We inspect refineries and tank farms under contract. Our inspectors walk the same rounds every shift, through areas where flammable gas may be present. We want a wheeled patrol inspection robot that drives the round alone. It reads gauges, measures temperatures, listens to pumps, smells for gas, and returns to charge without anyone plugging it in.

It works outdoors, in rain and under hoses, on concrete, gravel and ramps, and passes through plant doors. It must see obstacles and drops in time, and cut its drive when something touches its front. Staff must reach the charging socket, power switch and service port without tools, and be able to push a dead robot away.

We build the robots for our own fleet. This is a premium product: safety approval and uptime come before price, but tooling must suit a small yearly number.

| Target | Value |
|---|---|
| Volume | 50 a year |
| Size in use, at most | 1,300 long, 850 wide, 1,100 mm high |
| Mass, at most | 230 kg |
| Speed; stopping distance | at least 1 m/s; at most 0.4 m |
| Ground | 25° slope, 50 mm step, 70 mm clearance |
| Bumps | 3 g |
| Running time; supply | 8 h; 48 V |
| Hazardous area | Zone 1, gas group IIB, IEC 60079 |
| Any enclosure meant to contain an explosion | 7 bar, tested at 1.5 times that; joints at least 25 mm long, gap at most 0.15 mm |
| Sealing | IP65 |
| View | endless all round, 80° up and down, from at least 700 mm high; half a turn in 8 s |
| Outside loads | 300 N push at the front; 150 N down on the rear end; 100 N down on the camera covers |

**Design reasoning**

**What the ground asks of the wheels**

I size the drives at the mass limit: 230 kg weighs 2,256 N. A 25° slope takes 953 N, and rolling at 3% about 61 N. On four 352 mm tyres that is 1,014 × 0.176 / 4 = 45 N m a wheel.

A stiff chassis can rock onto two diagonal wheels. Each then carries 1,128 N, and at a grip of 0.8 can use 1,128 × 0.8 × 0.176 = 159 N m. This sets the peak. A 1.9 N m servo through 50:1 at 90% gives 85 N m rated and 170 peak. At 3,000 rpm the wheel turns at 60 rpm, which is 1.1 m/s.

**Four fixed wheels**

Steered wheels would scrub less, but need knuckles, steering motors and sealed moving cables, in width that the housing wants. I steer by driving the sides at different speeds, and accept tyre wear. There is no suspension either; the pneumatic tyres are the only springing.

The wheelbase is 560 mm and the track 608. On the 25° slope the robot stays up while its centre of mass is below 280 / tan 25° = 600 mm. The spring brakes, at 3 × 50 = 150 N m a wheel, can lock the tyres; at a grip of 0.8 such a stop downhill lowers that to 280 / 0.8 = 350 mm. So the controller slows to 0.3 m/s before each ramp on its map of the round, and holds 0.3 m/s there. The inertial unit only backs this up, since it feels a ramp when the robot is already on it. That speed can lift the centre of mass by 0.3² / (2 × 9.81) = 4.6 mm. With the centre 430 mm up, tipping on the 25° slope takes √(280² + 430²) − 280 × sin 25° − 430 × cos 25° = 5.1 mm. The centre must be measured, and lie no higher. Battery, drives and housing all lie under the 540 mm deck.

**One housing that is also the chassis**

Purged enclosures would need protective gas for 8 hours. Separate explosion-proof housings for each drive would add joints and cables between them. I choose one flameproof box that holds battery, servos and electronics, and carries the axles.

At the 10.5 bar test, a plain floor 352 mm wide, held at its edges, would need about 20 mm of aluminium to stay at 165 MPa. With 12 mm ribs every 96 mm, a 6 mm wall spans 84 mm and sees 1.05 × 84² / (2 × 6²) = 103 MPa. Ribs like these call for casting, and 50 a year suits sand moulds. Box and lid are A356, with drafted ribs and machined joints.

The lid's joint is a 13 mm register and 13 mm of flat land: 26 mm, unbroken, inside seal and screws. Forty M8 screws share 325 kN, 8 kN each on average. Prying may double that.

**Getting a motor behind each wheel**

The box reaches 184 mm from its centre line to the axle's seat. Sleeve and bracket take 39 mm, and the motor alone is 168 long, so an in-line drive crosses the middle. A right-angle reducer lets the motor lie along the wall.

The wheel must not load the reducer. A 7075 sleeve bolted to the box carries the hub on a 7012 and a 6012 bearing, 36 mm apart. With half the weight and full side grip on one wheel, the outer bearing sees (1,128 × 83 + 902 × 176) / 36 = 7.0 kN. A keyed 25 mm shaft brings only torque: 55 MPa at the peak, keyways aside. Its 30 mm middle runs through a close bore with 40 mm of plain land, which is the flame path.

**A head that turns without end**

Cameras sit on either side of a column, with the tilt axis at 771 mm. Thermal imager and lamp ride above them. A slip ring allows endless panning.

Column, camera tubes and pods are joined by hollow shafts, so they form one flameproof room. The two pan bearings therefore stand either side of a plain land 26 mm long, and each tilt bearing has such a land on its inner side, all with 0.10 mm of gap. The pan bearings' centres are 42 mm apart. A 25 kg head at 3 g, 150 mm above their middle, gives 110 N m. With the side force, the upper one sees 736 × 171 / 42 = 3.0 kN, against a static rating of about 10.

Spur or planetary gears would need a brake on each axis. A single-start worm on 60 teeth has a lead angle of 4.1° and locks itself. It wastes power: 0.4 × 60 × 0.4 gives about 9.5 N m at the tilt and 9 at the pan after its belt. The cameras' imbalance asks an estimated 4 N m.

The head's outside is mostly 304, which stands up to hosing. Pan hub, plinth and the cameras' rear caps are turned 6061.

**Seeing the way**

The 16-line lidar stands 392 mm ahead of the pan axis, clear of the swinging cameras. A glass dome encloses it, clamped by its collar because cement should not carry the 7.9 kN of the water test. The post behind it is 50 wide and hides about 42° to the rear. Ultrasonic sensors on sides and tail help there.

Two sensors behind the chin watch the ground about 510 mm ahead of the front axle. A safety edge leads the nose by about 42 mm. It is 730 mm wide and so covers the tyres; at 508 it would leave 111 bare on each side. Its bumper is 32 mm deep, and stands just ahead of the tyres. The lead is still short: braking from 0.3 m/s takes at least 300 × (0.3 / 1.1)² = 22 mm, before any delay. I trust it to keep the nose off a wall only at 0.05 m/s. The controller holds that speed within 0.3 m of an obstacle, and 0.3 m/s within 1 m. To protect people, a safety-rated scanner and speed monitor must enforce both by opening the contactors. The scanner must be approved for Zone 1, and a place with a clear view low at the front has still to be found. Until then this protection is missed.

**Skin and frame**

Nose, middle and tail are thermoformed from 4 mm ABS; moulding tools this large would not pay at 50 a year. The deepest corners will draw thin. Most panels and brackets are laser-cut 5052. Paint is static-dissipative, and the rear ledge is carbon-filled polyethylene.

**Power and cables**

A 48 V, 50 Ah battery gives 300 W over 8 hours. Electronics, sensors and brakes take about 130 W. Level driving takes 0.03 × 2,256 × 1.1 = 74 W at the tyres, perhaps 120 W from the battery. About 50 W is left for converter losses, gas detector, safety scanner, head motors, turns and slopes.

Outside cables enter through 26 flameproof glands, one each. Head and lidar leads pass potted bushings in the lid. The stop button and safety edge open two contactors in series. A key switch behind either hatch releases the brakes for pushing. They need 48 V to lift, so a reserve battery of 15 Wh feeds them when the main one is flat: 4 × 7 W for half an hour takes 14 Wh, before converter losses.

**Assembly and service**

Sleeves go on the box first, then brackets and gear motors from inside, and hubs from outside. Tray, battery and electronics follow, then lid, frame, shell and lidar. The pan unit is built on the bench and plugged in while it hangs over the lid. Column and cameras follow; wheels come last.

Thumb screws open the hatches. Opening the box is slow: shell, lidar and rear plates must come off, though the head stays on the lid.

**Check against the brief**

- Volume: met; no piece needs a high-volume tool.
- Size: met, 1,184 × 746 × 940 mm, and 959 high with the hoods tilted up. The narrowest plant door has still to be asked for.
- Mass: estimated at 180 kg; adding up the pieces points nearer 207. Both are under 230; to be weighed with the thicker ribs and the scanner.
- Speed: met, 1.1 m/s, held to 0.3 on ramps. Stopping: estimated at 0.3 m, to be tested.
- Touch at the front: missed above the safety edge, which ends 131 mm up. The nose needs an edge of its own.
- Obstacles and drops: to be tested. Drops are read 510 mm ahead of the axle, for a stop of 300; behind, nothing reads them, so the tail needs sensors.
- Inspection: cameras, imager, microphones and gas detector are drawn; to be tested on a round. Charging unaided: a wireless receiver sits at the tail; its station is still to be designed, and docking tested.
- Slope: met on torque; the front clears a ramp of about 27°, to be tested with the tyres squeezed. Step: the rear wheels need a grip of about 0.55, to be tested. Clearance: met, 82 mm under the ribs.
- Bumps: the pan bearings hold by the sum above; the rest is to be tested.
- Running time: to be tested, with little reserve: the 300 W use up the whole charge, and leave nothing for cold or ageing. The battery must be sized again on the round's real use. Supply: met, 48 V.
- Hazardous area: type test to come.
- Pressure: missed. The box's ribs reach about the alloy's proof stress at 10.5 bar, which leaves no margin. They must be made thicker, to a calculated margin, which adds mass. Where the axles interrupt a hoop, thickness alone may not do, so the whole box has to be calculated. Then the first castings must prove it. There is little room to deepen them: 12 mm above the required clearance, and 11 mm beside the tyres. The column's flat lid, 5 mm thick over 150, sees up to 1.24 × 1.05 × 75² / 5² = 293 MPa, and the pods' 3 mm floors 234; 304 yields at about 205. Both must be thicker, or be calculated with their rims.
- Joints: length met on the machined joints, 25.5 mm or more. Screw holes interrupt two of them. The camera arms' set screws leave 26 mm; arms 14 mm shorter would leave 12. The spindle's screws, on a 92 mm circle, leave 25.7 mm; on one of 72 they would leave 16. The type test must accept both. Threaded and cemented joints are shorter, from 10 mm; the standard has its own rules for them, but the brief has none, so the buyer must be asked. On these arms the cameras still pass the lidar by about 16 mm. Gap met as drawn: the lid's register has 0.05 mm a side, so 0.10 when the lid lies against one side; 0.08 a side would give 0.16. At normal tolerances that register and the large spigots can still exceed 0.15, so they are gauged and paired.
- IP65: to be tested.
- View: met, endless pan, tilt stops at 93°, 771 mm high, half a turn in 6 s.
- Front push: to be tested. At the bumper's end, 300 N puts 300 × 465 / 200 = 698 N on the nearer hanger. That makes 159 MPa, under the 190 at which it yields. The bumper itself reaches 215 mm past its tab, and sees about 100 MPa there. The apron is bent and twisted above its towing eyes, and must be proved.
- Rear load: to be tested; 150 N at the ledge's outer corner gives about 120 MPa in the charger plate beside its window, which yields at about 190, but the stress gathers toward the two rail screws on that side.
- Camera covers: to be tested. 100 N at a hood's tip puts 17.5 N m on the tilt; with the imbalance this can pass the drive's 19 N m peak, and the locked worm must hold it; its teeth have still to be worked out for that.
- Access without tools: met, behind hatches on thumb screws. Pushing a dead robot: the keys lift the brakes even when the main battery is flat, for at most half an hour from the reserve; time and effort are to be tested.
- Price: not costed.

The thicker ribs, the nose's edge, the tail's drop sensors, and the scanner with its speed monitor, are still missing from the model that follows. Its release waits for them, and for a column lid and pod floors that hold by calculation.

design.py (build123d, millimetres) builds the pieces and their assembly, and ends with product, the parts list, where each made piece names the folder of its shop programs. Its other words: bodies: what moves as one, the first standing still; joins: how the copies of a body hold; joints: a tree, each at 0 in the pose drawn; stops: copies that meet at the end of a range; couples: gears, screws, belts and cables; rolls: how it runs on the floor; cables: drawn only; order: each copy with the way it comes from, and how far; show: about six seconds of the product at work; along: threaded on before the wire is fixed; bends: pressed aside as the other moves; yearly: how many are made in a year; spec: the ratings, loads, sizes and flows of such a product; drives: what moves each axis; tools: tool points with their payload; unit: two parts of one bought reducer or screw. Part 1 of 5:

FILE: design.py
import math
from itertools import cycle

from build123d import *

# The robot drives toward -x; its left side is -y. Box, frame and shell are drawn in the vehicle's own coordinates.

UP, DOWN, AHEAD, BACK, LEFT, RIGHT = (0, 0, 1), (0, 0, -1), (-1, 0, 0), (1, 0, 0), (0, -1, 0), (0, 1, 0)
SIDES = (-1, 1)
ON_BASE = (Align.CENTER, Align.CENTER, Align.MIN)
HANGING = (Align.CENTER, Align.CENTER, Align.MAX)
PITCH = {3: 0.5, 4: 0.7, 5: 0.8, 6: 1.0, 8: 1.25, 12: 1.75}  # ISO metric coarse
TAP_DRILL = {3: 2.5, 4: 3.3, 5: 4.2, 6: 5.0, 8: 6.8, 12: 10.2}
SHORT_RUN_OUT = 2  # pitches past the thread, where a blind hole ends close under a flameproof wall's far side
CLEAR = {3: 3.4, 4: 4.5, 5: 5.5, 6: 6.6, 8: 9.0, 12: 13.0}
CAP_HEAD = {3: 5.5, 4: 7.0, 5: 8.5, 6: 10.0, 8: 13.0}  # ISO 4762
CLINCH = {4: (5.4, 7.9, 2), 6: (8.75, 11, 4)}  # shank, body and height of self-clinching nuts
COUNTERBORE = {4: 8.0, 5: 9.5, 6: 11.0, 8: 14.0}
SPACER_FLATS = {3: 5.5, 6: 10}  # hex spacers
DOG_POINT = {6: (4, 3, 2.5), 8: (5.5, 4, 3)}  # ISO 4028: its diameter and length, and the depth of its seat
DOWEL, BLOCK_DOWEL, DOWEL_SEAT, DOWEL_SLIP = (4, 12), (4, 35), 3.98, 4.02  # ISO 2338
K5 = 0.008  # how much a bearing's journal is over its size
EDGE_BREAK = 0.3  # on cut edges that a hand meets


def ring(d, count, z, start=0):
    """Points spaced evenly on a circle about the z axis."""
    turns = [math.radians(start + 360 * k / count) for k in range(count)]
    return [(d / 2 * math.cos(a), d / 2 * math.sin(a), z) for a in turns]


def corners(x, y, z):
    return [(a * x, b * y, z) for a in SIDES for b in SIDES]


def level(spots, z, x=0, y=0):
    """The same pattern at height z, moved by x and y."""
    return [(p[0] + x, p[1] + y, z) for p in spots]


# Wheels
AXLE_X, AXLE_Z = 280, 176
TYRE_R, TYRE_W, TREAD_BLOCKS = 176, 122, 20
TYRE_WALL, TREAD_DEPTH, TREAD_RIB = 6, 10, 20
RIM_SEAT_R, RIM_LIP_R, RIM_WELL_R, RIM_W = 101, 117, 90, 104  # 8 inch rim
RIM_BAND_T, RIM_DISC_T, RIM_WELL_ZS = 1.5, 3, (12, 24)  # half widths of the well's floor and mouth
VALVE_AT, VALVE_WAY, VALVE_D = ((RIM_SEAT_R + RIM_WELL_R) / 2, 0, sum(RIM_WELL_ZS) / 2), (RIM_WELL_ZS[0] - RIM_WELL_ZS[1], 0, RIM_SEAT_R - RIM_WELL_R), 8
STUD_CIRCLE, HUB_BOSS_D = 100, 60  # wheel face: 4 x M12 on 100, centre bore 60

# Flameproof box and lid: ribbed sand castings in T6, tested with water at 1.5 x an explosion of 7 bar
TEST_BAR, CAST_DRAFT, CAST_FILLET, CAST_STOCK = 10.5, 1.5, 3, 3
BOX_BOTTOM, BOX_TOP, BOX_WALL, WELD_GAP = 118, 462, 6, 0.2
BOX_X, BOX_Y, BOX_CORNER, BOX_BILGE, END_DRAFT = 378, 182, 16, 8, 1  # half sizes under the flange
REGISTER_H, REGISTER_PLAY, FLAME_LAND = 13, 0.05, 13  # a spigot joint to IEC 60079-1, IIB: register and land make 26 unbroken, inside the seal and all screws
FLANGE_W, FLANGE_T, BOLT_EDGE, LID_GROOVE = 36, 17, 12, (4, 2.3)
FLANGE_X, FLANGE_Y, FLANGE_CORNER = (size + FLANGE_W for size in (BOX_X, BOX_Y, BOX_CORNER))
WALL_Z = (BOX_BOTTOM + BOX_WALL, BOX_TOP - FLANGE_T)
RIB_PITCH, RIB_T, RIB_Y, RIB_Z = 96, 12, 232, 82  # the hoops reach out to RIB_Y, and down to RIB_Z
RIB_XS = [k * RIB_PITCH for k in range(4)]
END_RIB_YS, END_RIB_T, END_RIB_X = (-117, -39, 39, 117), 14, 331
LID_SEAL = [size + FLAME_LAND + LID_GROOVE[0] / 2 for size in (BOX_X, BOX_Y, BOX_CORNER)]  # the seal runs on a rounded rectangle
LID_T, LID_RECESS, LID_ROOF, LID_SHOULDER, SPOT_FACE = 14, REGISTER_H + 1, 21, 12, (16, 1)  # the roof stands over the rim, on a shoulder round the recess
LID_TOP = BOX_TOP + LID_T
LID_RIBS = ((0, 13, 52), (1, 18, 70), (2, 17, 71), (3, 16, 62))  # place in pitches, thickness, height over the joint
TURRET_BORE, TURRET_D, TURRET_BOSS_D, TURRET_WEB = 152, 168, 16, (22, 86)
TURRET_LEAD_L, TURRET_LEAD_ANGLE = 2, 20  # lead-in for the plinth's O-ring, to ISO 3601-2
LID_PAD_D, LID_PAD_T, LID_TAB = 153, 34, 115  # the lidar's pad; half width of the tab for the instrument plate
LID_GATE, GATE_CUTTER = (RIB_PITCH / 2, FLANGE_Y - 0.5), 16  # a flat on the rim, where the gate is milled off
BOLT_X, BOLT_Y = FLANGE_X - BOLT_EDGE, FLANGE_Y - BOLT_EDGE
WALL_FACE, PAD_INSIDE, PAD_W, PAD_TOP, PAD_BROW, HAUNCH_Y = 184, 157, 136, 238, 233, 120
RAIL_Y, RAIL_T, RAIL_H, RAIL_Z = 202, 15, 40, 382
RAIL_BOSSES, BOSS_D, FLOOR_BOSS_L = (316, 346), 20, 18
TERMINAL_Y = RIB_Y + 2
GLAND_Z, GLAND_THREAD, GLAND_BOSS_D = 423, 16, 26
GLAND_X = {"eye": -258, "drop": -222, "lookout": -162, "edge": -126, "service": -66, "charge": -30, "key": 30, "antenna": 66, "deck": 126, "side eye": 162, "tail eye": 222, "rear": 258, "speaker": 318}
GLAND_XS, LARGE_GLAND_XS = list(GLAND_X.values()), [GLAND_X["charge"], GLAND_X["rear"]]
GLAND_Y = BOX_Y - BOX_WALL + GLAND_THREAD
GLAND_SIZES = {12: (15, 3, 6.5), 16: (20, 5, 10)}  # thread x 1.5: across flats, smallest and largest cable
GLAND_ROWS = {12: [x for x in GLAND_XS if x not in LARGE_GLAND_XS], 16: LARGE_GLAND_XS}
BUSHING, BUSHING_SEAT, BUSHING_NOSE = (20, 24, 16, 12), 30, (17, 38)  # line bushings of the lid: thread x 1.5, across flats, thread's length, bore
BUSHING_BOSS_D = BUSHING_SEAT + 6  # in the turret's well
PLUG_THREAD, PLUG_OUTLET = 8, (0, 18, 7)  # an angled M17 plug on each, from the end of the bushing's nose
CLIP_SCREW = {4: 10, 8: 12}  # cable clips: from the cable to the screw
RAIL_CLIPS, HANGER_CLIP_ZS, DOWN_LEAD_X = (-402, 412, 386), (190, 310), -400
SKIRT_SCREWS = corners(RIB_PITCH / 2, 150, BOX_BOTTOM)
PAD_SCREW = (30, 165)
TRAY_SCREWS = [p for s in SIDES for p in corners(AXLE_X + s * PAD_SCREW[0], PAD_SCREW[1], PAD_TOP)]

# Wheel drive, along its axle from the box's wall outward
SPIGOT_D, SPIGOT_L, SPIGOT_LEAD = 96, 29, 0.5
SLEEVE_FLANGE_D, SLEEVE_FLANGE_T, SLEEVE_FLATS = 150, 14, (128, 112)
SLEEVE_BOLTS, SLEEVE_HOLLOWS = (52, 40), (72, 16, 36)  # hollows: circle, diameter, depth
SEAL_RING, SEAL_GROOVE = (100, 3), (4, 2.3)  # the groove lies in the pad's face, outside the spigot's flame path
MOUNT_CIRCLE, MOUNT_PILOT, MOUNT_SCREW_SUNK = 82, (54, 8), 6.5  # the reducer's bracket is screwed to the sleeve from inside the box
MOUNT_ANGLE, MOUNT_TOP = (100, 40, 10), 53
REDUCER_SIZE, REDUCER_FACE = 90, -SPIGOT_L - MOUNT_ANGLE[2]
REDUCER_SCREWS = [(s * 33, MOUNT_TOP, -54) for s in SIDES]
REDUCER_AXIS, MOTOR_FACE, MOTOR_L, MOTOR_CIRCLE = -116, 70, 168, 90
OUTPUT_SCREW, INPUT_SCREW = -46, -18  # set screws in the reducer's hubs
HUB_BEARING = (60, 95, 18)  # 7012 and 6012
SHAFT_BEARING = (25, 47, 12)  # 6005
HUB_START, HUB_SEAT, HUB_END, HUB_D, HUB_CIRCLE = 16, 28, 100, 124, 110
HUB_GASKET = (1.5, 1.2)  # free and squeezed
SHAFT_SEATS, SHAFT_ENDS, SLEEVE_END = (-14, 75), (-70, 163), 97
SHAFT_FLOAT = 1  # the hub's bearings locate the shaft, so its own slide in their seats
KEY, KEY_SUNK, KEY_AT, KEYWAY = (8, 7, 32), 4, (-51, 116), 15.8  # DIN 6885 A
WHEEL_FACE, WHEEL_MIDDLE, BOSS_END, SPLIT_PIN_AT = 114, 120, 137, 159
STUD_L, NUT_SEAT = 48, 128

# Trays and electrics
TRAY_T, TRAY_X, TRAY_Y = 3, END_RIB_X - 2, 172
TRAY_TOP = PAD_TOP + TRAY_T
BATTERY, BATTERY_POLES = (420, 270, 140), (30, -30, 0)  # plus, minus, CAN
BATTERY_SCREWS = corners(220, 90, TRAY_TOP)
TRAY_POST_L, TRAY_POSTS = 145, corners(222, 150, TRAY_TOP)
SHELF_X, SHELF_Y = 235, 166
SHELF_TOP = TRAY_TOP + TRAY_POST_L + TRAY_T
EAR_T = 3
SERVO_DRIVE, SERVO_DRIVES = (70, 130, 42, 3), corners(281, 76, TRAY_TOP)
UNITS = {  # size with the sockets in a row, and place on the shelf; the tallest leave 49 for plugs and bends
    "Computer": ((150, 120, 38, 4), (-125, -85)), "Motion controller": ((100, 70, 35, 5), (-160, 25)),
    "Ethernet switch": ((90, 55, 30, 5), (-155, 98)), "Radio": ((70, 55, 28, 3), (-40, 98)),
    "Inertial unit": ((40, 40, 24, 1), (-58, 25)), "Barrier block": ((82, 50, 38, 8), (52, 15)),
    "Converter 24 V": ((84, 62, 34, 3), (172, -105)), "Converter 12 V": ((84, 62, 34, 2), (172, -32)),
    "Main fuse": ((90, 36, 30, 5), (172, 35)), "Braking resistor": ((120, 30, 30, 1), (-90, 144)), "Amplifier": ((40, 30, 24, 2), (20, 144)),
    "Reserve battery": ((126, 29, 30, 1), (134, 144.5))}
SOCKET_DEPTH = 5
CONTACTORS, CONTACTOR_D = [(70, 105, SHELF_TOP), (160, 105, SHELF_TOP)], 48
POWER_BOARD, POWER_BOARD_AT, BOARD_T, BOARD_CORNER, BOARD_POST_L = (140, 138), (40, -83), 1.6, 3, 10
POWER_BOARD_HOLES = corners(65, 64, 0) + [(0, s * 64, 0) for s in SIDES] + [(s * 65, 0, 0) for s in SIDES]
FUSE_ROW = 13
POWER_PLUGS = {"plus": (44, 53), "feed": (59, 51), "minus": (-20, -35), "bus": (-20, 44), "24 V": (30, 11), "12 V": (48, 11), "head drives": (-42, 60),
               **{f"drive {k + 1}": (-50 + 20 * k, -11) for k in range(4)}, **{f"brake {k + 1}": (-58 + 12 * k, -49) for k in range(4)},
               "button": (34, -9), "edge": (52, -9), "right key": (13, -63), "left key": (29, -63), "enable": (49, -63), "coil 1": (55, -37), "coil 2": (55, -51),
               "24 V in": (-53, -63), "head": (-40, -63), "amplifier": (-28, -63), "detector": (-14, -63), "reserve": (12, 50)}

# Shell
DECK, DECK_Y, SIDE_Y, CREASE, SHELL_T, LAP_T = 540, 290, 328, 486, 4, 3
SHELL_DRAFT, SHELL_RADIUS, TRIM_RADIUS = 1.5, 7, 3.5  # walls lean and square edges are round
SEAM_X, SEAM_GAP, LAP_X, SILL = 125, 0.6, (114, 145), 314
BOW_X, BOW_T, BOW_LEG, BOW_SLOTS = 135, 12, 22, ((-160, 124), (0, 128), (160, 124))  # slots: middle and length
DECK_SCREW_YS, SIDE_SCREW_ZS = (-238, -80, 80, 238), (451, 332)
ARCH_R, NOSE_TIP, LIDAR_HOLE, PLINTH_HOLE = 187, (-429, 292), 154, 194
CHEEK = ((-274, 330), (-467, 263))
NOSE_RIDGE, NOSE_TOP_X, CHIN_X, BELT_Z, CHIN_Z = (-500, 88, 495), -490, -474, 432, 366
CHIN_TIP, CHIN_CORNER = (CHIN_X, 218, 401), (-459, 272, BELT_Z)
BROW_PEAK, BROW_EAVES = (-399, 201, 557), ((-384, 150, DECK), (-362, 253, DECK))
RECESS_X, RECESS_MOUTH, NOSE_SCREWS = -445, ((114, 373), (135, 429)), [(-460, s * 50, 414) for s in SIDES]
RECESS_RIM = 2  # the land round its bonded edge
GRILLE_ROWS, GRILLE_PITCH, GRILLE_HOLE = 6, (5, 8.5), 2.8
EYE_AT, EYE_YAW, EYE_D, EYE_BOSS_L = (206, 508), 12, 94, 10
BEZEL_D, BEZEL_T, BEZEL_SUNK, SENSOR_SEAT = 86, 6, 4, 9
SIDE_EYE, SIDE_BOSS_L, SIDE_BOSS_BLEND = (184, 419), 40, 9
NOTCH_X, NOTCH_Y, TAIL_SILL = 432, 208, 422
TAIL_EYE, TAIL_BOSS_L, BOSS_HOLE = (485, 279, 494), 19, 60
VENTS, VENT_X, VENT_PITCH, VENT_Z, VENT_SIZE = 6, 329, 10, 396, (39, 4)
LOUVRES, LOUVRE_Y, LOUVRE_DEPTH = (-61, 0, 61), 209, 5
HATCH_X, HATCH_Z, HATCH_GAP, PANEL_T, BLOCK_T = 107, (263, 465), 0.8, 3, 10
KNOBS = [(a * 95, z) for a in SIDES for z in (271, 457)]
SKIRT_X, SKIRT_KNEE = 85, 192
ANTENNA, ANTENNA_TIP, ANTENNA_BAY = (238, 292, CREASE), 801, ((153, SIDE_Y), (196, 252), (273, 252), (309, SIDE_Y))
ROUND_COVER, ROUND_COVER_SIZE, COVER_CIRCLE = (326, -128, DECK), (184, 40), 164
STOP_AT, STOP_COLLAR, STOP_CIRCLE = (315, 150, DECK), (152, 30), 96

# Front frame
APRON_X, APRON_T, APRON_Z = -427, 8, (233, 430)
HANGER_Y, HANGER_T, HANGER_SCREW_ZS, HANGER_FOOT = 100, 20, (378, 412), (137, 157)
BUMPER_Y, BUMPER_X, BUMPER_Z, BUMPER_T, BUMPER_BACK = 365, -490, 112, 3, -458  # as wide as the tyres, and ahead of them
BUMPER_TABS, BUMPER_SCREW_XS = (60, 150), (-477, -464)
EDGE_SECTION = [(BUMPER_X, 131), (-532, 131, 5), (-543, BUMPER_Z, 1), (-538, BUMPER_Z), (-530, 119, 3), (BUMPER_X, 117)]
EDGE_LEADS = [(BUMPER_X, s * (HANGER_Y + HANGER_T / 2 + 3), 124) for s in SIDES]
DROP_Y, DROP_SCREW_Z = 155, 241
# Behind the chin a range sensor watches the ground in each wheel track, 500 ahead of the axle; from full speed the robot stops within 300
LOOKOUT_AT, LOOKOUT_DIP, LOOKOUT_ROLL, LOOKOUT = (176, 375), 50, 23, (20, 40, 16)
WEDGE_L, WEDGE_SCREWS, LOOKOUT_SCREWS, LOOKOUT_SCREW_SUNK = 20, [(0, s * 8, 0) for s in SIDES], [(0, s * 15, 0) for s in SIDES], 6

# Lidar
LIDAR_X, PEDESTAL_TOP, PEDESTAL_D, PEDESTAL_NECK, PEDESTAL_FLOOR = -392, 582, 170, 130, 10
PEDESTAL_BORE, PEDESTAL_SOLE = 122, 150
LIDAR_FLANGE_D, LIDAR_BASE_T, LIDAR_SPIGOT_L, LIDAR_SEAT, LIDAR_SEAT_T = 160, 4, 32, 607, 8
LIDAR_WINDOW, LIDAR_CAP = (108, PEDESTAL_TOP + LIDAR_BASE_T, 704), (158, 706, 721)
DOME_WALL, DOME_CROWN, DOME_COLLAR, DOME_GASKET = 5, 10, (118, 10), (1.5, 1.2)  # the gasket free and squeezed
LIDAR_RIM, LIDAR_HEADS, LIDAR_FLUTES = 33, 12, (49, 68, 8)  # over the pedestal; flutes: angle from the rear, inner radius, count
FLUTE_W, FLUTE_SPREAD, POST_LAP = 2.5, 30, 10
FLANGE_SCREWS = [(x, s * 69, 0) for x in (-19, 0, 19) for s in SIDES] + corners(65, 25, 0)
FLANGE_NOTCHES = [(0, s * 76, 26, 12) for s in SIDES] + [(x, y, 13, 7) for x, y, _ in corners(73, 25, 0)]  # middle and half sizes
LIDAR_MARK, MARK_SEAT = (-72, 0, 6, 10), (-78, 0, 12.1, 10.1)
MARK_FLOOR, MARK_H = 8, 15
PEDESTAL_FOOT = BOX_TOP + LID_PAD_T
LIDAR_SCREWS = [(x, s * y, 0) for x, y in ((-40, 11), (30, 27)) for s in SIDES]
LIDAR_DOWELS, LIDAR_LEAD, LIDAR_OUTLET = [(-10, s * 62, 0) for s in SIDES], (35, 0, 0), 30
PEDESTAL_RECESS, LEAD_RECESS = (14, 1.5), (28, 1.5)  # an O-ring round each screw and round the lead
FOOT_TOP, POST_W, POST_X = 557, 50, (65, 80, 91, 109)  # front and back of the post's head, then of its foot
FOOT_SCREWS = [(98, s * 34, 0) for s in SIDES]
POST_SCREWS = [(100, s * 15, 0) for s in SIDES]
CAP_SCREWS = [(POST_X[1], s * 12, 711) for s in SIDES]

# Rear
PLATE_X, PLATE_T, PLATE_WEB, PLATE_EDGE, PLATE_Y, PLATE_Z = 440, 15, 4, 3, 146, (459, 719)
PLATE_SCREW_YS, CHEEK_SCREW_ZS = (-100, 0, 100), (485, 515)
DETECTOR_SCREWS = [(s * y, z) for y, z in ((37, 705), (62, 630), (13, 607)) for s in SIDES]
SNIFFER_AT, SNIFFER = (88, 686, 50), (40, 32)  # the sensing head hangs beside the detector, with 50 free under it for a calibration cup
SPEAKER, SPEAKER_EARS, SPEAKER_LEAD = (474, 609), ((474, 582), (474, 636)), (112, 515)
CHARGER_X, CHARGER_Y, CHARGER_T = 478, 205, 4
RECEIVER_X, RECEIVER_Z = (537, 560), (289, 549)
RECEIVER_POSTS = [(s * 185, z) for s in SIDES for z in (325, 530)]
BEAM_X, BEAM_Z, VISOR_X, LEDGE_TIP = (516, 560), (557, 604), 500, 640
BEAM_WEB, BEAM_SCREW_YS, LEDGE_SCREW_YS = 5, (-160, 160), (-140, 0, 140)

# Pan axis, by heights over the floor
# Turret, column, cameras and pods are one flameproof room, to IEC 60079-1, IIB: its joints are 25 long or more
FLAME_L, FLAME_GAP = 26, 0.1  # at spindle and tilt shaft: the plain land, and the gap across the diameter (0.15 at most as made)
PLINTH_D, PLINTH_TOP, PLINTH_CEILING = (240, 208), 582, 564
PLINTH_SCREW_SUNK, PLINTH_SPIGOT_L, PLINTH_SEAL_Z = 30, 32, DECK - 3.5  # six M6 on the column's circle; the spigot is the flame path
PLINTH_HOLLOWS = (91, 70, 22, 30)  # between the screws, from below: radius, length, width, depth
PLINTH_POCKET = (ring(218, 1, 0, 199)[0], 14, 22)
PAN_HUB_HOLLOW = (38, 68, 44)  # from below: radii and depth
SPINDLE_CIRCLE, SPINDLE_D, SPINDLE_FOOT, SPINDLE_TOP, SPINDLE_SEAL_Z = 92, 45, 553, 684, 573  # between its screws and its O-ring lie 25 of flame path
PAN_BEARING, PAN_SEATS, PAN_JOURNAL = (35, 62, 14), (592, 634), 34.99  # 6007, with the flame path between them
PAN_FLAME_D = PAN_JOURNAL + FLAME_GAP
PAN_HUB_Z, COLUMN_FLANGE_Z, COLUMN_FOOT, PAN_HUB_TOP = 584, (593, 612), 601, 648
COLUMN_D, COLUMN_BORE, COLUMN_TOP, COLUMN_FLANGE_D, COLUMN_CIRCLE, COLUMN_SCREW_SUNK = 156, 151, 935, 190, 172, 5.5
PLINTH_SCREW_TURN, HUB_NOTCH = 30, 12  # the plinth's screws lie between the column's, and go in through notches in the pan hub's rim
PLINTH_SCREWS = ring(COLUMN_CIRCLE, 6, 0, PLINTH_SCREW_TURN)
KEY_HOLE = PLINTH_SCREWS[:1]  # panned over each plinth screw in turn, it lets a key through; the box opens without that, with the head on its lid
COLUMN_LID_D, COLUMN_LID_Z = 165, (909, 940)
LID_CROWN = COLUMN_LID_Z[1] - COLUMN_TOP  # flat inside, it seats on the column's end
LID_LOCK_Z = 912.5  # a set screw at the back locks the lid

# Worm drives of pan and tilt
MODULE, WHEEL_TEETH, WORM_D, WHEEL_FACE_W, WHEEL_HUB_L, WHEEL_BORE = 1, 60, 14, 10, 10, 30
WHEEL_D, WHEEL_HUB_D, WHEEL_KEYWAY, PAN_KEY_L = 63, 45, 18.3, 18
LEAD_ANGLE = math.degrees(math.asin(MODULE / WORM_D))
WORM_LEAD = math.pi * MODULE / math.cos(math.radians(LEAD_ANGLE))
WHEEL_PITCH_D = WHEEL_TEETH * WORM_LEAD / math.pi
CENTRES = (WHEEL_PITCH_D + WORM_D) / 2
BACKLASH, WORM_L, WORM_END, WORM_FLAT = 0.08, 22, 52, 3.5
WORM_BEARING, WORM_SEAT = (8, 22, 7), 21.99  # 608, in N7
WORM_SHIM = (15, 21, 0.5)  # DIN 988, picked in steps of 0.05 to take out the worm's end float
BLOCK_L, BLOCK_W, BLOCK_X, BLOCK_GAP = 64, 30, (-14, 22), 48
WORM_SHOULDER = BLOCK_L / 2 - WORM_SHIM[2] - WORM_BEARING[2]
BLOCK_END_SCREWS, BLOCK_SIDE_ZS, BLOCK_DOWEL_ZS, BLOCK_BACK_ZS = [(16, s * 9, 0) for s in SIDES], (-7, 7), (-15, 15), (0, 22)
FLAT_DEPTH, PAN_FLAG_L, HOME_GAP = 1.5, 12, 0.8  # the pan wheel's steel set screw is the flag of its home sensor
TILT_STOP, CAM_Y, CAM_T, CAM_FLAG_R, CAM_HORN = 93, 17, 12, 31, (40, 5)  # horn: reach and radius of its tip
TILT_KEYWAY = (-40, 29)
HEAD_MOTOR, HEAD_MOTOR_HOLES, MOTOR_PILOT_HOLE = (42, 60), corners(15.5, 15.5, 0), 22.5  # NEMA 17
PULLEY_SCREW, COUPLING_AT, COUPLING_SCREWS, MOTOR_FLAT = 3, WORM_END - 11, (4.5, 19.5), 2
BELT_CENTRES, PULLEY_R, PULLEY_AT = 42, 6.1, 37  # GT2, 20 teeth, belt of 124
BELT_TAKE_UP, MESH_TRAVEL = 3, 2  # slots: the pan motor slides to tension the belt, the deck to set the tilt worm's mesh
PAN_WORM_Z = PAN_HUB_TOP + BLOCK_W / 2
HEAD_POST_L, HEAD_DECK_T = 85, 6
HEAD_DECK_Z = PAN_HUB_TOP + HEAD_POST_L
HEAD_POSTS = [(52, -28, 0), (52, 28, 0), (-60, 0, 0)]
SLIP_RING_CIRCLE, TILT_MOTOR_FACE, BRACKET_T = 35, 76, 4
HEAD_BOARD, HEAD_BOARD_X, HEAD_BOARD_POST_L = (64, 84), -22, 110
HEAD_BOARD_HOLES = [(x, s * 37, 0) for x in (-27, 0) for s in SIDES]
HEAD_PLUGS = {"slip ring": (18, -35), "pan home": (20, -23), "pan": (18, 36), "tilt": (20, 26), "tilt home": (-13.5, 37),
              "left camera": (-22, -26), "thermal": (-11, -26), "right camera": (-22, 26), "lamp": (-11, 26), "wiper": (1, 27)}
DECK_NOTCH = (40, 48)
HOME_SCREW = 20

# Tilt axis and cameras
TILT_Z, CAMERA_Y = 771, 191
TILT_BOSS_D, TILT_BOSS_Y, TILT_SEAT, TILT_BEARING = 66, (66, 100), 81, (30, 47, 9)  # 6906
TILT_SEAT_D, TILT_FLAME_D = 46.99, WHEEL_BORE + FLAME_GAP  # N7, and the flame path
TILT_NOSE_D, TILT_NOSE_Y = 38, TILT_SEAT - FLAME_L - 2  # the boss's nose carries the flame path inward, over deck and home sensor
TILT_SHAFT_Y, NECK_D, NECK_BORE, NECK_Y, NECK_SCREW_Y = 140, 50, WHEEL_BORE + 0.04, (90, 102, 142), 109  # 26 of flame path lie between set screw and camera
CAMERA_D, CAMERA_BORE, CAMERA_ENDS, TUBE_ENDS, CAMERA_WINDOW = 118, 112, (-125, 130), (-113, 124), 84
CAP_FLANGE, CAMERA_THREAD, POD_THREAD, CAP_PITCH = TUBE_ENDS[0] - CAMERA_ENDS[0], 114, 82, 1.5
CAP_LAND, CAP_SPIGOT_L = 4, 17  # a threaded cap's O-ring lies on a plain land ahead of the thread
HOOD_T, HOOD_TOP, HOOD_EDGE, HOOD_X = 1.5, (38, 68), (72, 15), (-175, -135, 128)
HOOD_RESTS = [(s * 100, 0, HOOD_TOP[1] - HOOD_T) for s in SIDES]
POD_Z, POD_D, POD_BORE, POD_L, POD_BEZEL_T, POD_FLOOR = 122, 86, 80.4, 120, 6, 3
POD_POSTS, POD_POST_D, CORE_FLANGE = ring(68, 2, 0), 6, (80, 30, 3)  # flange of imager and lamp: diameter, depth in the pod, thickness
CORE_L = {"thermal": 20, "lamp": 16}  # from the flange's face to the lead
LAMP_PANE = (72, 8)  # its face and edge make a cemented joint to IEC 60079-1
THERMAL_WINDOW, LAMP_WINDOW, GRID_PITCH = 50, 66, 10
SOCKET_D, SOCKET_Z, STEM_Z = 26, (53, HOOD_TOP[1] - HOOD_T), (55, 84)
SLED_Z, SLED_T, SLED_SCREWS, CORE_SCREWS = -32, 3, [(s * 12, -45) for s in SIDES], (-60, -10)
LUG_AT, LUG_T, LUG_TOP = 30, 4, -39.5
WIPER_Z, WIPER_X, WIPER_LEAD_X, WIPER_REACH, WIPER_PARK = -72, (-123, -55), -40, 108, 38
WIPER_BOSS_D, WIPER_BOSS_L, WIPER_BUSH = 20, 10, 12  # M12 x 1.5
CRADLE_T, WIPER_GAP, WIPER_STUB, BLADE_PRESS = 3, 7, 1.2, 0.4
CRADLE_RELIEF = (32, 3)  # its width, and how far it reaches behind the window cap


def facing(point, way):
    """A place whose z axis points that way."""
    return Plane(origin=point, z_dir=way).location


def placed(spots, way):
    return [facing(p, way) for p in spots]


def across(x):
    """The plane square to x; it is drawn in y and z."""
    return Plane.YZ.offset(x)


def along(y):
    """The plane square to y; it is drawn in x and z, and extrudes toward -y."""
    return Plane.XZ.offset(-y)


def outline(points, plane=Plane.XY):
    """A closed outline; a third value rounds that corner."""
    with BuildSketch(plane) as sketch:
        Polygon(*[p[:2] for p in points], align=None)
        for p in points:
            if len(p) > 2:
                fillet(sketch.vertices().sort_by_distance((p[0], p[1], 0))[0], p[2])
    return sketch.sketch


def mirrored(points):
    """A symmetric outline from its right half."""
    return points + [(-p[0], *p[1:]) for p in reversed(points) if p[0]]


def half_section(points):
    """The half section of a turned piece, as (radius, z); a third value chamfers that corner."""
    out = []
    for k, p in enumerate(points):
        here = Vector(p[:2])
        near = (points[k - 1], points[(k + 1) % len(points)])
        out += [here + (Vector(q[:2]) - here).normalized() * p[2] for q in near] if len(p) > 2 else [here]
    return outline([(v.X, v.Y) for v in out], Plane.XZ)


def block(xs, ys, zs, mode=Mode.ADD):
    with Locations((min(xs), min(ys), min(zs))):
        Box(abs(xs[1] - xs[0]), abs(ys[1] - ys[0]), abs(zs[1] - zs[0]), align=Align.MIN, mode=mode)


def boss(spots, way, d, height):
    with Locations(*placed(spots, way)):
        Cylinder(d / 2, height, align=ON_BASE)


def drill(spots, way, d, depth):
    """Holes into the face that looks that way."""
    with Locations(*placed(spots, way)):
        Cylinder(d / 2, depth, align=HANGING, mode=Mode.SUBTRACT)


def tap(spots, way, size, depth, run_out=3):
    """Blind tapped holes, drilled so many pitches deeper."""
    drill(spots, way, size, depth)
    drill(spots, way, TAP_DRILL[size], depth + run_out * PITCH[size])


def counterbore(spots, way, size, sunk, depth):
    drill(spots, way, COUNTERBORE[size], sunk)
    drill(spots, way, CLEAR[size], depth)


def countersink(spots, way, size, depth):
    """For ISO 10642 heads."""
    with Locations(*placed(spots, way)):
        Cone(size / 2, 1.12 * size, 0.62 * size, align=HANGING, mode=Mode.SUBTRACT)
    drill(spots, way, CLEAR[size], depth)


def slots(spots, width, travel, turn, depth):
    """Through a plate that stands on z = 0."""
    with BuildSketch() as sketch:
        with Locations(*level(spots, 0)):
            SlotCenterToCenter(travel, width, rotation=turn)
    extrude(sketch.sketch, depth, dir=UP, mode=Mode.SUBTRACT)


def hexagon(flats, z):
    with BuildSketch(Plane.XY.offset(z)) as sketch:
        RegularPolygon(flats / 2, 6, major_radius=False)
    return sketch.sketch


def beside(points, distance):
    """An open outline, moved to its left."""
    line = [Vector(p) for p in points]
    ways = [(b - a).normalized() for a, b in zip(line, line[1:])]
    pairs = zip(ways[:1] + ways, ways + ways[-1:])
    return [tuple(p + Vector(-(a + b).Y, (a + b).X) * (distance / (1 + a.dot(b))))[:2] for p, (a, b) in zip(line, pairs)]


def folded(points, thickness, radius, plane):
    """The section of a folded sheet: points give one face, and the metal lies to their left."""
    near, far = list(points), beside(points, thickness)
    for k in range(1, len(points) - 1):
        a, p, b = map(Vector, points[k - 1:k + 2])
        radii = (radius + thickness, radius)[::1 if (p - a).cross(b - p).Z > 0 else -1]
        near[k], far[k] = (*near[k], radii[0]), (*far[k], radii[1])
    return outline(near + far[::-1], plane)


def break_edges(sheet, thickness):
    """Chamfers a folded sheet's cut edges, on both of its faces."""
    normals = {}
    for face in sheet.faces():
        for edge in face.edges():
            normals.setdefault(edge, []).append(face.normal_at(edge @ 0.5))
    chamfer([edge for edge, pair in normals.items() if pair[0].get_angle(pair[-1]) > 75 and abs(edge.length - thickness) > 0.001], EDGE_BREAK)


# ---------------------------------------------------------------- shell
# Nose, middle and tail are thermoformed in hollow tools and trimmed; bosses, laps and frames are bonded on.
# All paint and powder is static-dissipative, under 1 Gohm, and drains through the countersunk screws, the bows and the box to the tyres.

LEAN = math.radians(SHELL_DRAFT)


def flank(x, z, side=1, inset=0):
    """A point of the shell's side."""
    return Vector(x, side * (SIDE_Y + (CREASE - z) * math.tan(LEAN)), z) - flank_way(side) * inset


def flank_way(side=1):
    return Vector(0, side * math.cos(LEAN), math.sin(LEAN))


def flank_plane(side, inset=0):
    """The side's plane; heights on it are those over the floor, within a tenth."""
    return Plane(origin=flank(0, 0, side, inset), x_dir=(-side, 0, 0), z_dir=flank_way(side))


def shell_section(inset, low):
    """From the right sill over the deck to the left one, inset from the skin."""
    return beside(mirrored([(flank(0, low).Y, low), (SIDE_Y, CREASE), (DECK_Y, DECK)]), inset)


def trunk(inset, x0, x1, low):
    with BuildPart() as body:
        extrude(outline(shell_section(inset, low - 10), across(x0)), x1 - x0, dir=BACK)
        split(bisect_by=Plane.XY.offset(low))
    return body.part


def normal(a, b, c, toward):
    way = (Vector(b) - Vector(a)).cross(Vector(c) - Vector(a)).normalized()
    return way if way.dot(Vector(toward)) > 0 else -way


def facets(planes, inset, sides=SIDES):
    """Cuts the part back to planes, each given for the right side by a point and its outward normal."""
    for point, way in planes:
        for s in sides if abs(Vector(way).Y) > 1e-6 else sides[:1]:
            p, n = (Vector(v.X, s * v.Y, v.Z) for v in (Vector(point), Vector(way).normalized()))
            split(bisect_by=Plane(origin=p - n * inset, z_dir=n), keep=Keep.BOTTOM)


def round_square_edges(part, end, inset):
    """Fillets the skin's edges that are about square; those of its open end and underside stay."""
    normals = {}
    for face in part.faces() - [part.faces().sort_by(Axis.Z)[0], part.faces().sort_by(Axis.X)[end]]:
        for edge in face.edges():
            normals.setdefault(edge, []).append(face.normal_at(edge @ 0.5))
    fillet([edge for edge, pair in normals.items() if len(pair) == 2 and pair[0].get_angle(pair[1]) > 75], SHELL_RADIUS - inset)


def eye_way(side):
    return Vector(-math.cos(math.radians(EYE_YAW)), side * math.sin(math.radians(EYE_YAW)), 0)


def eye_root(side):
    y, z = EYE_AT
    return Vector(NOSE_RIDGE[0] + (y - NOSE_RIDGE[1]) * math.tan(math.radians(EYE_YAW)), side * y, z)


RIDGE_MIDDLE = (NOSE_RIDGE[0], 0, NOSE_RIDGE[2])
GRILLE_WAY = normal(NOSE_RIDGE, RIDGE_MIDDLE, (CHIN_X, 0, BELT_Z), AHEAD)
CHEEK_FACET = ((*CHEEK[0], 0), normal((*CHEEK[0], 0), (*CHEEK[0], DECK), (*CHEEK[1], 0), RIGHT))
FRONT_FACETS = [(NOSE_RIDGE, normal(NOSE_RIDGE, RIDGE_MIDDLE, (NOSE_TOP_X, 0, DECK), AHEAD)), (NOSE_RIDGE, GRILLE_WAY), (NOSE_RIDGE, eye_way(1)), CHEEK_FACET]
CHIN_FACETS = [(CHIN_TIP, AHEAD), *((CHIN_TIP, normal(CHIN_TIP, CHIN_CORNER, p, AHEAD)) for p in ((*CHIN_TIP[:2], 0), (CHIN_X, 168, BELT_Z))), CHEEK_FACET]
BROW_FACETS = [(BROW_PEAK, normal(BROW_PEAK, a, b, UP)) for a, b in (BROW_EAVES, *((p, (NOSE_TOP_X, *p[1:])) for p in BROW_EAVES))]
GRILLE = [Plane(origin=RIDGE_MIDDLE, x_dir=LEFT, z_dir=GRILLE_WAY).from_local_coords((s * GRILLE_PITCH[0] * (k + 0.5), -7 - GRILLE_PITCH[1] * row))
          for row in range(GRILLE_ROWS) for k in range(16 + (row > 2)) for s in SIDES]


def nose_body(inset, rear, low):
    """The nose as a solid, inset from its skin."""
    with BuildPart() as chin:
        add(trunk(inset, CHIN_X - 10, rear, low))
        facets([*CHIN_FACETS, ((0, 0, BELT_Z + 30), UP)], inset)
    with BuildPart() as brow:
        block((NOSE_RIDGE[0], -320), (110, DECK_Y), (DECK - 12, DECK + 20))
        facets(BROW_FACETS + FRONT_FACETS, inset, SIDES[1:])
    with BuildPart() as body:
        add(trunk(inset, NOSE_RIDGE[0] - 10, rear, low))
        facets(FRONT_FACETS, inset)
        add([chin.part, brow.part, brow.part.mirror(Plane.XZ)])
        round_square_edges(body.part, -1, inset)
    return body.part


def under_arch(points, axle):
    """What is trimmed off the sides, seen along the axles."""
    with BuildSketch() as sketch:
        add(outline(points))
        with Locations((axle, AXLE_Z)):
            Circle(ARCH_R)
    return sketch.sketch


def trim(waste, plane, depth):
    """Cuts an outline away, so far along the plane's normal."""
    extrude(plane * waste, depth, dir=plane.z_dir, mode=Mode.SUBTRACT)


def shell_screws(x):
    """The places of the screws over a bow."""
    return [(Vector(x, y, DECK), UP) for y in DECK_SCREW_YS] + [(flank(x, z, s), flank_way(s)) for s in SIDES for z in SIDE_SCREW_ZS[:1 if x < 0 else 2]]


def pierce(holes, screws):
    for spots, way, d in holes:
        drill(spots, way, d, SHELL_T + 0.5)
    for point, way in screws:
        countersink([point], way, 6, SHELL_T + 0.5)


NOSE_END, CHEEK_START = -SEAM_X - SEAM_GAP, (-456, 255)
NOSE_WASTE = under_arch([(-480, -20), (-480, 350), (-470, 360), NOSE_TIP, (-AXLE_X, NOSE_TIP[1]), (-AXLE_X, SILL), (NOSE_END, SILL), (NOSE_END, DECK + 5), (0, DECK + 5), (0, -20)], -AXLE_X)
CHIN_WASTE = outline(mirrored([(281, 200), (281, 335), (232, CHIN_Z, 6)]))
MOUTH = outline(mirrored([(*p, TRIM_RADIUS) for p in RECESS_MOUTH]))
NOSE_HOLES = [(level(FOOT_SCREWS, DECK, LIDAR_X), UP, CLEAR[5]), (GRILLE, GRILLE_WAY, GRILLE_HOLE),
              *(([eye_root(s)], eye_way(s), BOSS_HOLE) for s in SIDES)]


def make_nose():
    with BuildPart() as nose:
        add(nose_body(0, NOSE_END, NOSE_TIP[1]))
        add(nose_body(SHELL_T, NOSE_END + 1, NOSE_TIP[1] - 1), mode=Mode.SUBTRACT)
        for s in SIDES:
            trim(NOSE_WASTE, along(s * CHEEK_START[1]), -s * 100)
        trim(CHIN_WASTE + MOUTH, across(CHEEK_START[0]), -50)
        drill([(LIDAR_X, 0, DECK)], UP, LIDAR_HOLE, SHELL_T)
        pierce(NOSE_HOLES, shell_screws(-BOW_X))
    return nose.part


def middle_body(inset, reach, low):
    floor = DECK - LOUVRE_DEPTH
    with BuildPart() as louvre:
        block((-20, 20), (LOUVRE_Y - 10, SIDE_Y), (floor - inset, DECK + 1))
        facets([((s * 7, 0, floor), (s, 0, -1)) for s in SIDES] + [((0, LOUVRE_Y + LOUVRE_DEPTH / 2, floor), (0, -1, -1))], -inset, SIDES[1:])
        fillet(louvre.edges().group_by(Axis.Z)[0].sort_by(Axis.Y)[:3], 4 + inset)
    with BuildPart() as body:
        add(trunk(inset, -reach, reach, low))
        for turn in (0, 180):
            with Locations(*[Rot(0, 0, turn) * Pos(x, 0, 0) for x in LOUVRES]):
                add(louvre.part, mode=Mode.SUBTRACT)
    return body.part


HATCH_WASTE = outline(mirrored([(SEAM_X + 20, 240), (SEAM_X + 20, SILL + 17), (SEAM_X + 5, SILL + 17), (HATCH_X + 3, HATCH_Z[0]), (HATCH_X + HATCH_GAP, HATCH_Z[0]),
                                (HATCH_X + HATCH_GAP, HATCH_Z[1] + HATCH_GAP, TRIM_RADIUS)]))


def make_middle_shell():
    """Either half; the two meet under the plinth, and come off sideways."""
    with BuildPart() as middle:
        add(middle_body(0, SEAM_X, HATCH_Z[0]))
        add(middle_body(SHELL_T, SEAM_X + 1, HATCH_Z[0] - 1), mode=Mode.SUBTRACT)
        split(bisect_by=along(SEAM_GAP / 2), keep=Keep.BOTTOM)
        trim(HATCH_WASTE, along(DECK_Y), -100)
        drill([(0, 0, DECK)], UP, PLINTH_HOLE, SHELL_T)
    return middle.part

TAIL_WAY = Vector(math.cos(LEAN), 0, math.sin(LEAN))


def tail_body(inset, front, low):
    with BuildPart() as notch:
        block((NOTCH_X - 20, NOTCH_X + 100), (-NOTCH_Y - 20, NOTCH_Y + 20), (low - 1, DECK + 1))
        facets([((NOTCH_X, 0, TAIL_SILL), -TAIL_WAY), ((0, NOTCH_Y, TAIL_SILL), (0, math.cos(LEAN), -math.sin(LEAN)))], -inset)
        fillet([e for e in notch.edges() if e.center().X < NOTCH_X + 10 and low < e.center().Z < DECK], SHELL_RADIUS + inset)
    with BuildPart() as bay:  # for the antenna; its walls slope by 1 in 8
        block((120, 340), (230, SIDE_Y + 20), (CREASE - inset, DECK + 1))
        walls = [((*a, CREASE), Vector(b[1] - a[1], a[0] - b[0]).normalized() - Vector(UP) / 8) for a, b in zip(ANTENNA_BAY, ANTENNA_BAY[1:])]
        facets(walls, -inset, SIDES[1:])
        fillet([e for e in bay.edges() if e.center().Y < SIDE_Y + 19 and e.center().Z < DECK], SHELL_RADIUS + inset)
    with BuildPart() as body:
        add(trunk(inset, front, TAIL_EYE[0] + 20, low))
        facets([(TAIL_EYE, TAIL_WAY)], inset)
        add([notch.part, bay.part, bay.part.mirror(Plane.XZ)], mode=Mode.SUBTRACT)
        round_square_edges(body.part, 0, inset)
    return body.part


def vents():
    with BuildSketch() as sketch:
        with Locations(*[(VENT_X + k * VENT_PITCH, VENT_Z) for k in range(VENTS)]):
            SlotOverall(*VENT_SIZE, rotation=90)
    return sketch.sketch


TAIL_WASTE = under_arch([(0, -20), (0, SILL - 10), (AXLE_X, SILL - 10), (AXLE_X, 331), (404, 331), (407, 404, TRIM_RADIUS), (422, TAIL_SILL, TRIM_RADIUS), (500, TAIL_SILL), (500, -20)], AXLE_X)
NOTCH_WASTE = outline(mirrored([(SIDE_Y + 15, 250), (SIDE_Y + 15, TAIL_SILL), (NOTCH_Y - 14, TAIL_SILL), (NOTCH_Y - 14, LID_TOP + 4, 9)]))
TAIL_HOLES = [*(([flank(*SIDE_EYE, s)], flank_way(s), BOSS_HOLE) for s in SIDES), ([(TAIL_EYE[0], s * TAIL_EYE[1], TAIL_EYE[2]) for s in SIDES], TAIL_WAY, BOSS_HOLE),
              ([(ANTENNA[0], s * ANTENNA[1], CREASE) for s in SIDES], UP, 16.5), ([STOP_AT, ROUND_COVER], UP, 20),
              (level(ring(STOP_CIRCLE, 3, 0), DECK, *STOP_AT[:2]) + level(ring(COVER_CIRCLE, 3, 0) + ring(STOP_CIRCLE, 3, 0), DECK, *ROUND_COVER[:2]), UP, CLEAR[4])]


def make_tail():
    with BuildPart() as tail:
        add(tail_body(0, SEAM_X + SEAM_GAP, SILL))
        add(tail_body(SHELL_T, SEAM_X, SILL - 1), mode=Mode.SUBTRACT)
        for s in SIDES:
            trim(TAIL_WASTE + vents(), along(s * DECK_Y), -s * 100)
        trim(NOTCH_WASTE, across(NOTCH_X - 8), 80)
        pierce(TAIL_HOLES, shell_screws(BOW_X))
    return tail.part


def make_lap():
    """Bonded under the middle's edge; nose or tail lies on it."""
    with BuildPart() as lap:
        extrude(folded([*shell_section(SHELL_T, SILL)[:3], (SEAM_GAP / 2, DECK - SHELL_T)], LAP_T, LAP_T, across(LAP_X[0])), LAP_X[1] - LAP_X[0], dir=BACK)
        for point, way in shell_screws(BOW_X):
            drill([point], way, CLEAR[6], SHELL_T + LAP_T + 0.5)
    return lap.part


def make_mirrored_lap():
    return mirror(make_lap(), about=Plane.YZ)


def make_hatch_frame():
    low, high = HATCH_Z
    with BuildPart() as frame:
        with BuildSketch():
            add(outline(mirrored([(HATCH_X - 4, low - 8), (HATCH_X + 2, low), (HATCH_X + 6, low + 13), (HATCH_X + 6, high + 10)])))
            add(outline(mirrored([(84, low + 14, 8), (84, high - 18, 8)])), mode=Mode.SUBTRACT)
        extrude(amount=-BLOCK_T)
        drill(level(KNOBS, 0), UP, 6, BLOCK_T)
    return frame.part


def make_nut_block():
    with BuildPart() as part:
        extrude(rounded_rectangle(12, FOOT_SCREWS[1][1] + 12, 4, 0), -BLOCK_T)
        drill([(0, y, 0) for x, y, z in FOOT_SCREWS], UP, 6, BLOCK_T)
    return part.part


def make_recess():
    """Bonded behind the nose's mouth; its two bosses bear on the apron."""
    front, (low, high) = CHIN_X + SHELL_T, RECESS_MOUTH
    back = [(92, low[1] + 3), (98, high[1])]
    sections = lambda grow, x: [outline(mirrored([(a[0] + 1.5 * grow, a[1] - grow, 3.5), (b[0] + 1.5 * grow, b[1] + grow, 3.5)]), across(at)) for (a, b), at in ((RECESS_MOUTH, front), (back, x))]
    rim, rear = sections(3, RECESS_X + 3)
    with BuildPart() as recess:
        loft([rim, Pos(RECESS_RIM, 0, 0) * rim, rear], ruled=True)
        loft(sections(0, RECESS_X), ruled=True, mode=Mode.SUBTRACT)
        block((front, front + 0.6), (-2 * high[0], 2 * high[0]), (high[1] - 2, DECK), Mode.SUBTRACT)  # clear of the nose's crease
        seats = [(RECESS_X, y, z) for x, y, z in NOSE_SCREWS]
        boss(seats, BACK, 14, APRON_X - RECESS_X)
        drill(seats, AHEAD, CLEAR[4], APRON_X - RECESS_X)
    return recess.part


def sensor_boss(length):
    """With the recess for a bezel, the hole for an M30 sensor and the room for its nut."""
    spigot, room, seat = BOSS_HOLE / 2 - 0.2, BOSS_HOLE / 2 - 4, BEZEL_D / 2 + 0.3
    with BuildPart() as part:
        revolve(half_section([(room, -SHELL_T), (spigot, -SHELL_T, 0.6), (spigot, 0), (EYE_D / 2, 0), (EYE_D / 2, length, 1.5), (seat, length), (seat, length - BEZEL_SUNK),
                              (15.25, length - BEZEL_SUNK, 0.4), (15.25, length - SENSOR_SEAT), (room, length - SENSOR_SEAT)]), Axis.Z)
    return part.part


def make_eye_boss():
    return sensor_boss(EYE_BOSS_L)


def make_side_boss():
    with BuildPart() as part:
        add(sensor_boss(SIDE_BOSS_L))
        revolve(outline([(EYE_D / 2, 0), (51.5, 0), (51.5, 1), (48.5, 4, SIDE_BOSS_BLEND), (EYE_D / 2, SIDE_BOSS_L - 1.5)], Plane.XZ), Axis.Z)
    return part.part


def make_tail_boss():
    return sensor_boss(TAIL_BOSS_L)


def make_bezel():
    with BuildPart() as bezel:
        revolve(half_section([(15.25, 0, 0.4), (BEZEL_D / 2, 0, 0.5), (BEZEL_D / 2, BEZEL_T, 0.5), (36, BEZEL_T), (35, BEZEL_T - 1),
                              (19.25, BEZEL_T - 1, 0.4), (19.25, 2), (15.25, 2)]), Axis.Z)
    return bezel.part


def make_hatch():
    low, high = HATCH_Z
    with BuildPart() as hatch:
        with BuildSketch():
            add(outline(mirrored([(HATCH_X, low, 2), (HATCH_X, high, 3)])))
            with Locations((0, low)):
                SlotOverall(52, 18, rotation=90, mode=Mode.SUBTRACT)
        extrude(amount=SHELL_T)
        drill(level(KNOBS, SHELL_T), UP, CLEAR[5], SHELL_T)
        drill([(s * 96, 414, SHELL_T) for s in SIDES], UP, 4, SHELL_T)
    return hatch.part


def make_skirt():
    top, bottom = HATCH_Z[0] - HATCH_GAP, BOX_BOTTOM - PANEL_T
    with BuildPart() as skirt:
        extrude(folded([(138, bottom), *((flank(0, z).Y, z) for z in (bottom, top))], PANEL_T, 4, across(-SEAM_X)), 2 * SEAM_X, dir=BACK)
        extrude(outline(mirrored([(SKIRT_X, bottom - 5), (SKIRT_X, SKIRT_KNEE), (HATCH_X + 2, top), (HATCH_X + 2, top + 5)]), flank_plane(1)), 200, both=True, mode=Mode.INTERSECT)
        extrude(rounded_rectangle(RIB_T, RIB_Y + 4, 4, bottom), PANEL_T, mode=Mode.SUBTRACT)  # round the box's middle hoop
        drill([p for p in SKIRT_SCREWS if p[1] > 0], UP, CLEAR[6], PANEL_T)
    return skirt.part


def make_nose_plate():
    depth = RECESS_X - NOSE_SCREWS[0][0]
    with BuildPart() as plate:
        extrude(outline(mirrored([(68, 379), (84, 394), (84, 427)])), depth)
        drill([(y, z, depth) for x, y, z in NOSE_SCREWS], UP, CLEAR[4], depth)
    return plate.part


def make_round_cover():
    d, h = ROUND_COVER_SIZE
    with BuildPart() as cover:
        revolve(outline([(d / 2 - 3, 0), (d / 2, 0), (d / 2, h, 2), (0, h), (0, h - 3), (d / 2 - 3, h - 3)], Plane.XZ), Axis.Z)
        boss(ring(COVER_CIRCLE, 3, 0), UP, 16, h - 2)
        drill(ring(COVER_CIRCLE, 3, 0), DOWN, 5, 10)
    return cover.part


def make_stop_collar():
    d, h = STOP_COLLAR
    with BuildPart() as collar:
        revolve(outline([(10, 0), (d / 2, 0), (d / 2, h, 1.5), (66, h), (66, 3), (10, 3)], Plane.XZ), Axis.Z)
        drill(ring(STOP_CIRCLE, 3, 3), UP, CLEAR[4], 3)
    return collar.part


# ---------------------------------------------------------------- flameproof box and frame

LID_BOLTS = [p for k in range(8) for p in corners((k + 0.5) * RIB_PITCH / 2, BOLT_Y, LID_TOP)] + [(s * BOLT_X, y, LID_TOP) for s in SIDES for y in END_RIB_YS]
BOW_SCREWS, BOW_SCREW_SUNK = corners(BOW_X, BOLT_Y, 0), 8.5
BOW_SEAT_YS = (BOLT_Y - 3, FLANGE_Y + 10)
LID_BUSHINGS = [(x, 0, BOX_TOP + LID_RECESS + SPOT_FACE[1]) for x in (0, LIDAR_X + LIDAR_LEAD[0])]
BOW_TOP = DECK - SHELL_T - LAP_T
SLOPE = math.tan(math.radians(CAST_DRAFT))


def rounded_rectangle(x, y, radius, z):
    return outline([(-x, -y, radius), (x, -y, radius), (x, y, radius), (-x, y, radius)], Plane.XY.offset(z))


def rib_section(root, way, run, thickness, height):
    """Of a rib that stands that way on a wall, with its draft and fillets."""
    half, toe = thickness / 2, thickness / 2 + CAST_FILLET + 0.5
    plane = Plane(origin=root, x_dir=Vector(way).cross(Vector(run)), z_dir=run)
    return outline(mirrored([(toe, -3), (toe, 0), (half, 0, CAST_FILLET), (half - height * SLOPE, height)]), plane)


def cast_boss(spots, way, d, height):
    """With its draft and its fillet to the wall."""
    root = d / 2 + height * SLOPE
    with BuildPart(mode=Mode.PRIVATE) as part:
        revolve(outline([(0, -3), (root + CAST_FILLET + 0.5, -3), (root + CAST_FILLET + 0.5, 0), (root, 0, CAST_FILLET), (d / 2, height), (0, height)], Plane.XZ), Axis.Z)
    with Locations(*placed(spots, way)):
        add(part.part)


def end_wall(z, inset=0):
    """Where the rear wall lies at that height."""
    return BOX_X - inset - (WALL_Z[1] - z) * math.tan(math.radians(END_DRAFT))


def box_body(inset, top):
    """Inside, its corners are rounder than outside, which thickens them."""
    low = BOX_BOTTOM + inset
    with BuildPart() as body:
        extrude(outline(mirrored([(end_wall(z, inset), z) for z in (low, top)]), along(0)), BOX_Y - inset, both=True)
        fillet([e for e in body.edges() if low + 1 < e.center().Z < top - 1], BOX_CORNER + inset / 2)
        fillet(body.faces().sort_by(Axis.Z)[0].edges(), BOX_BILGE + 1.5 * inset)
    return body.part


def box_ribs():
    """Half a hoop round side and belly, one that the axle interrupts, and a rib inside the rear wall."""
    top, depth = WALL_Z[1] + 1, RIB_Y - BOX_Y + 1
    with BuildPart() as hoop:
        with BuildLine():
            Polyline((0, BOX_Y, top), (0, BOX_Y, BOX_BOTTOM), (0, 0, BOX_BOTTOM))
        sweep(rib_section((0, BOX_Y, top), RIGHT, DOWN, RIB_T, depth), transition=Transition.RIGHT)
        extrude(outline(mirrored([(RIB_Y - 6, RIB_Z, 30), (RIB_Y, 290), (RIB_Y, 415, 40), (FLANGE_Y - 2, top)]), across(0)), RIB_T, both=True, mode=Mode.INTERSECT)
    with BuildPart() as short:
        add(hoop.part)
        extrude(outline([(0, RIB_Z), (110, RIB_Z), (BOX_Y - 12, BOX_BOTTOM), (BOX_Y - 12, PAD_BROW + 1), (WALL_FACE + 10, PAD_BROW + 2), (RIB_Y - 16, 300), (RIB_Y - 16, top), (0, top)], across(0)),
                RIB_T, both=True, mode=Mode.INTERSECT)
    foot, head = (Vector(end_wall(z, BOX_WALL), 0, z) for z in (WALL_Z[0] - 1, BOX_TOP))
    run = (head - foot).normalized()
    with BuildPart() as end:
        extrude(rib_section(foot, run.cross(Vector(RIGHT)), run, END_RIB_T, depth), (head - foot).length, dir=run)
        extrude(outline([(foot.X - 10, BOX_BOTTOM), (END_RIB_X, 230, 60), (END_RIB_X, 380, 60), (head.X - 14, BOX_TOP - 2), (head.X + 3, BOX_TOP - 2), (foot.X + 1, BOX_BOTTOM)], along(0)),
                END_RIB_T, both=True, mode=Mode.INTERSECT)
    return hoop.part, short.part, end.part


def axle_pad(stock):
    """It carries a wheel's sleeve and a corner of the tray; a haunch leads it into the floor."""
    wall, floor = BOX_Y - BOX_WALL, WALL_Z[0]
    with BuildPart() as pad:
        extrude(outline([(HAUNCH_Y, BOX_BOTTOM), (WALL_FACE + stock, BOX_BOTTOM), (WALL_FACE + stock, PAD_BROW), (WALL_FACE + 4, PAD_BROW), (WALL_FACE + 4, PAD_TOP + 6), (BOX_Y - 1, PAD_TOP + 30),
                         (wall, PAD_TOP + 6), (wall, PAD_TOP, CAST_FILLET), (PAD_INSIDE, PAD_TOP), (PAD_INSIDE, floor + 3, CAST_FILLET), (HAUNCH_Y, floor)], across(AXLE_X)), PAD_W / 2, both=True)
    return pad.part


def box_casting(stock=0):
    """The right half, with so much stock on the faces that are milled."""
    hoop, short, end = box_ribs()
    top = BOX_TOP + REGISTER_H + stock
    with BuildPart() as box:
        add(box_body(0, WALL_Z[1]))
        extrude(rounded_rectangle(FLANGE_X, FLANGE_Y, FLANGE_CORNER, WALL_Z[1]), FLANGE_T + stock, dir=UP, taper=-CAST_DRAFT)
        fillet(box.faces().filter_by(Axis.Z).sort_by(Axis.Z)[1].inner_wires()[0].edges(), 2 * CAST_FILLET)
        extrude(rounded_rectangle(BOX_X + stock, BOX_Y + stock, BOX_CORNER + stock, BOX_TOP + stock), REGISTER_H, dir=UP, taper=CAST_DRAFT if stock else 0)
        add(box_body(BOX_WALL, top + 1), mode=Mode.SUBTRACT)
        block((0, 2 * BOX_X), (0, 2 * BOX_Y), (0, top), Mode.INTERSECT)
        add(axle_pad(stock))
        add([Pos(x, 0, 0) * (hoop if x < AXLE_X - PAD_W / 2 else short) for x in RIB_XS] + [Pos(0, y, 0) * end for y in END_RIB_YS if y > 0])
        cast_boss(level(SKIRT_SCREWS[-1:], WALL_Z[0]), UP, BOSS_D - 4, FLOOR_BOSS_L)
        cast_boss([(x, BOX_Y, RAIL_Z) for x in RAIL_BOSSES], RIGHT, BOSS_D, RAIL_Y - BOX_Y + stock)
        cast_boss([(RIB_PITCH, BOX_Y, RAIL_Z)], RIGHT, BOSS_D - 2, TERMINAL_Y - BOX_Y + stock)
        split(bisect_by=Plane.YZ)
        mirror(about=Plane.YZ)
        cast_boss([(x, BOX_Y, GLAND_Z) for x in GLAND_XS], RIGHT, GLAND_BOSS_D, GLAND_Y - BOX_Y + stock)
    return box.part
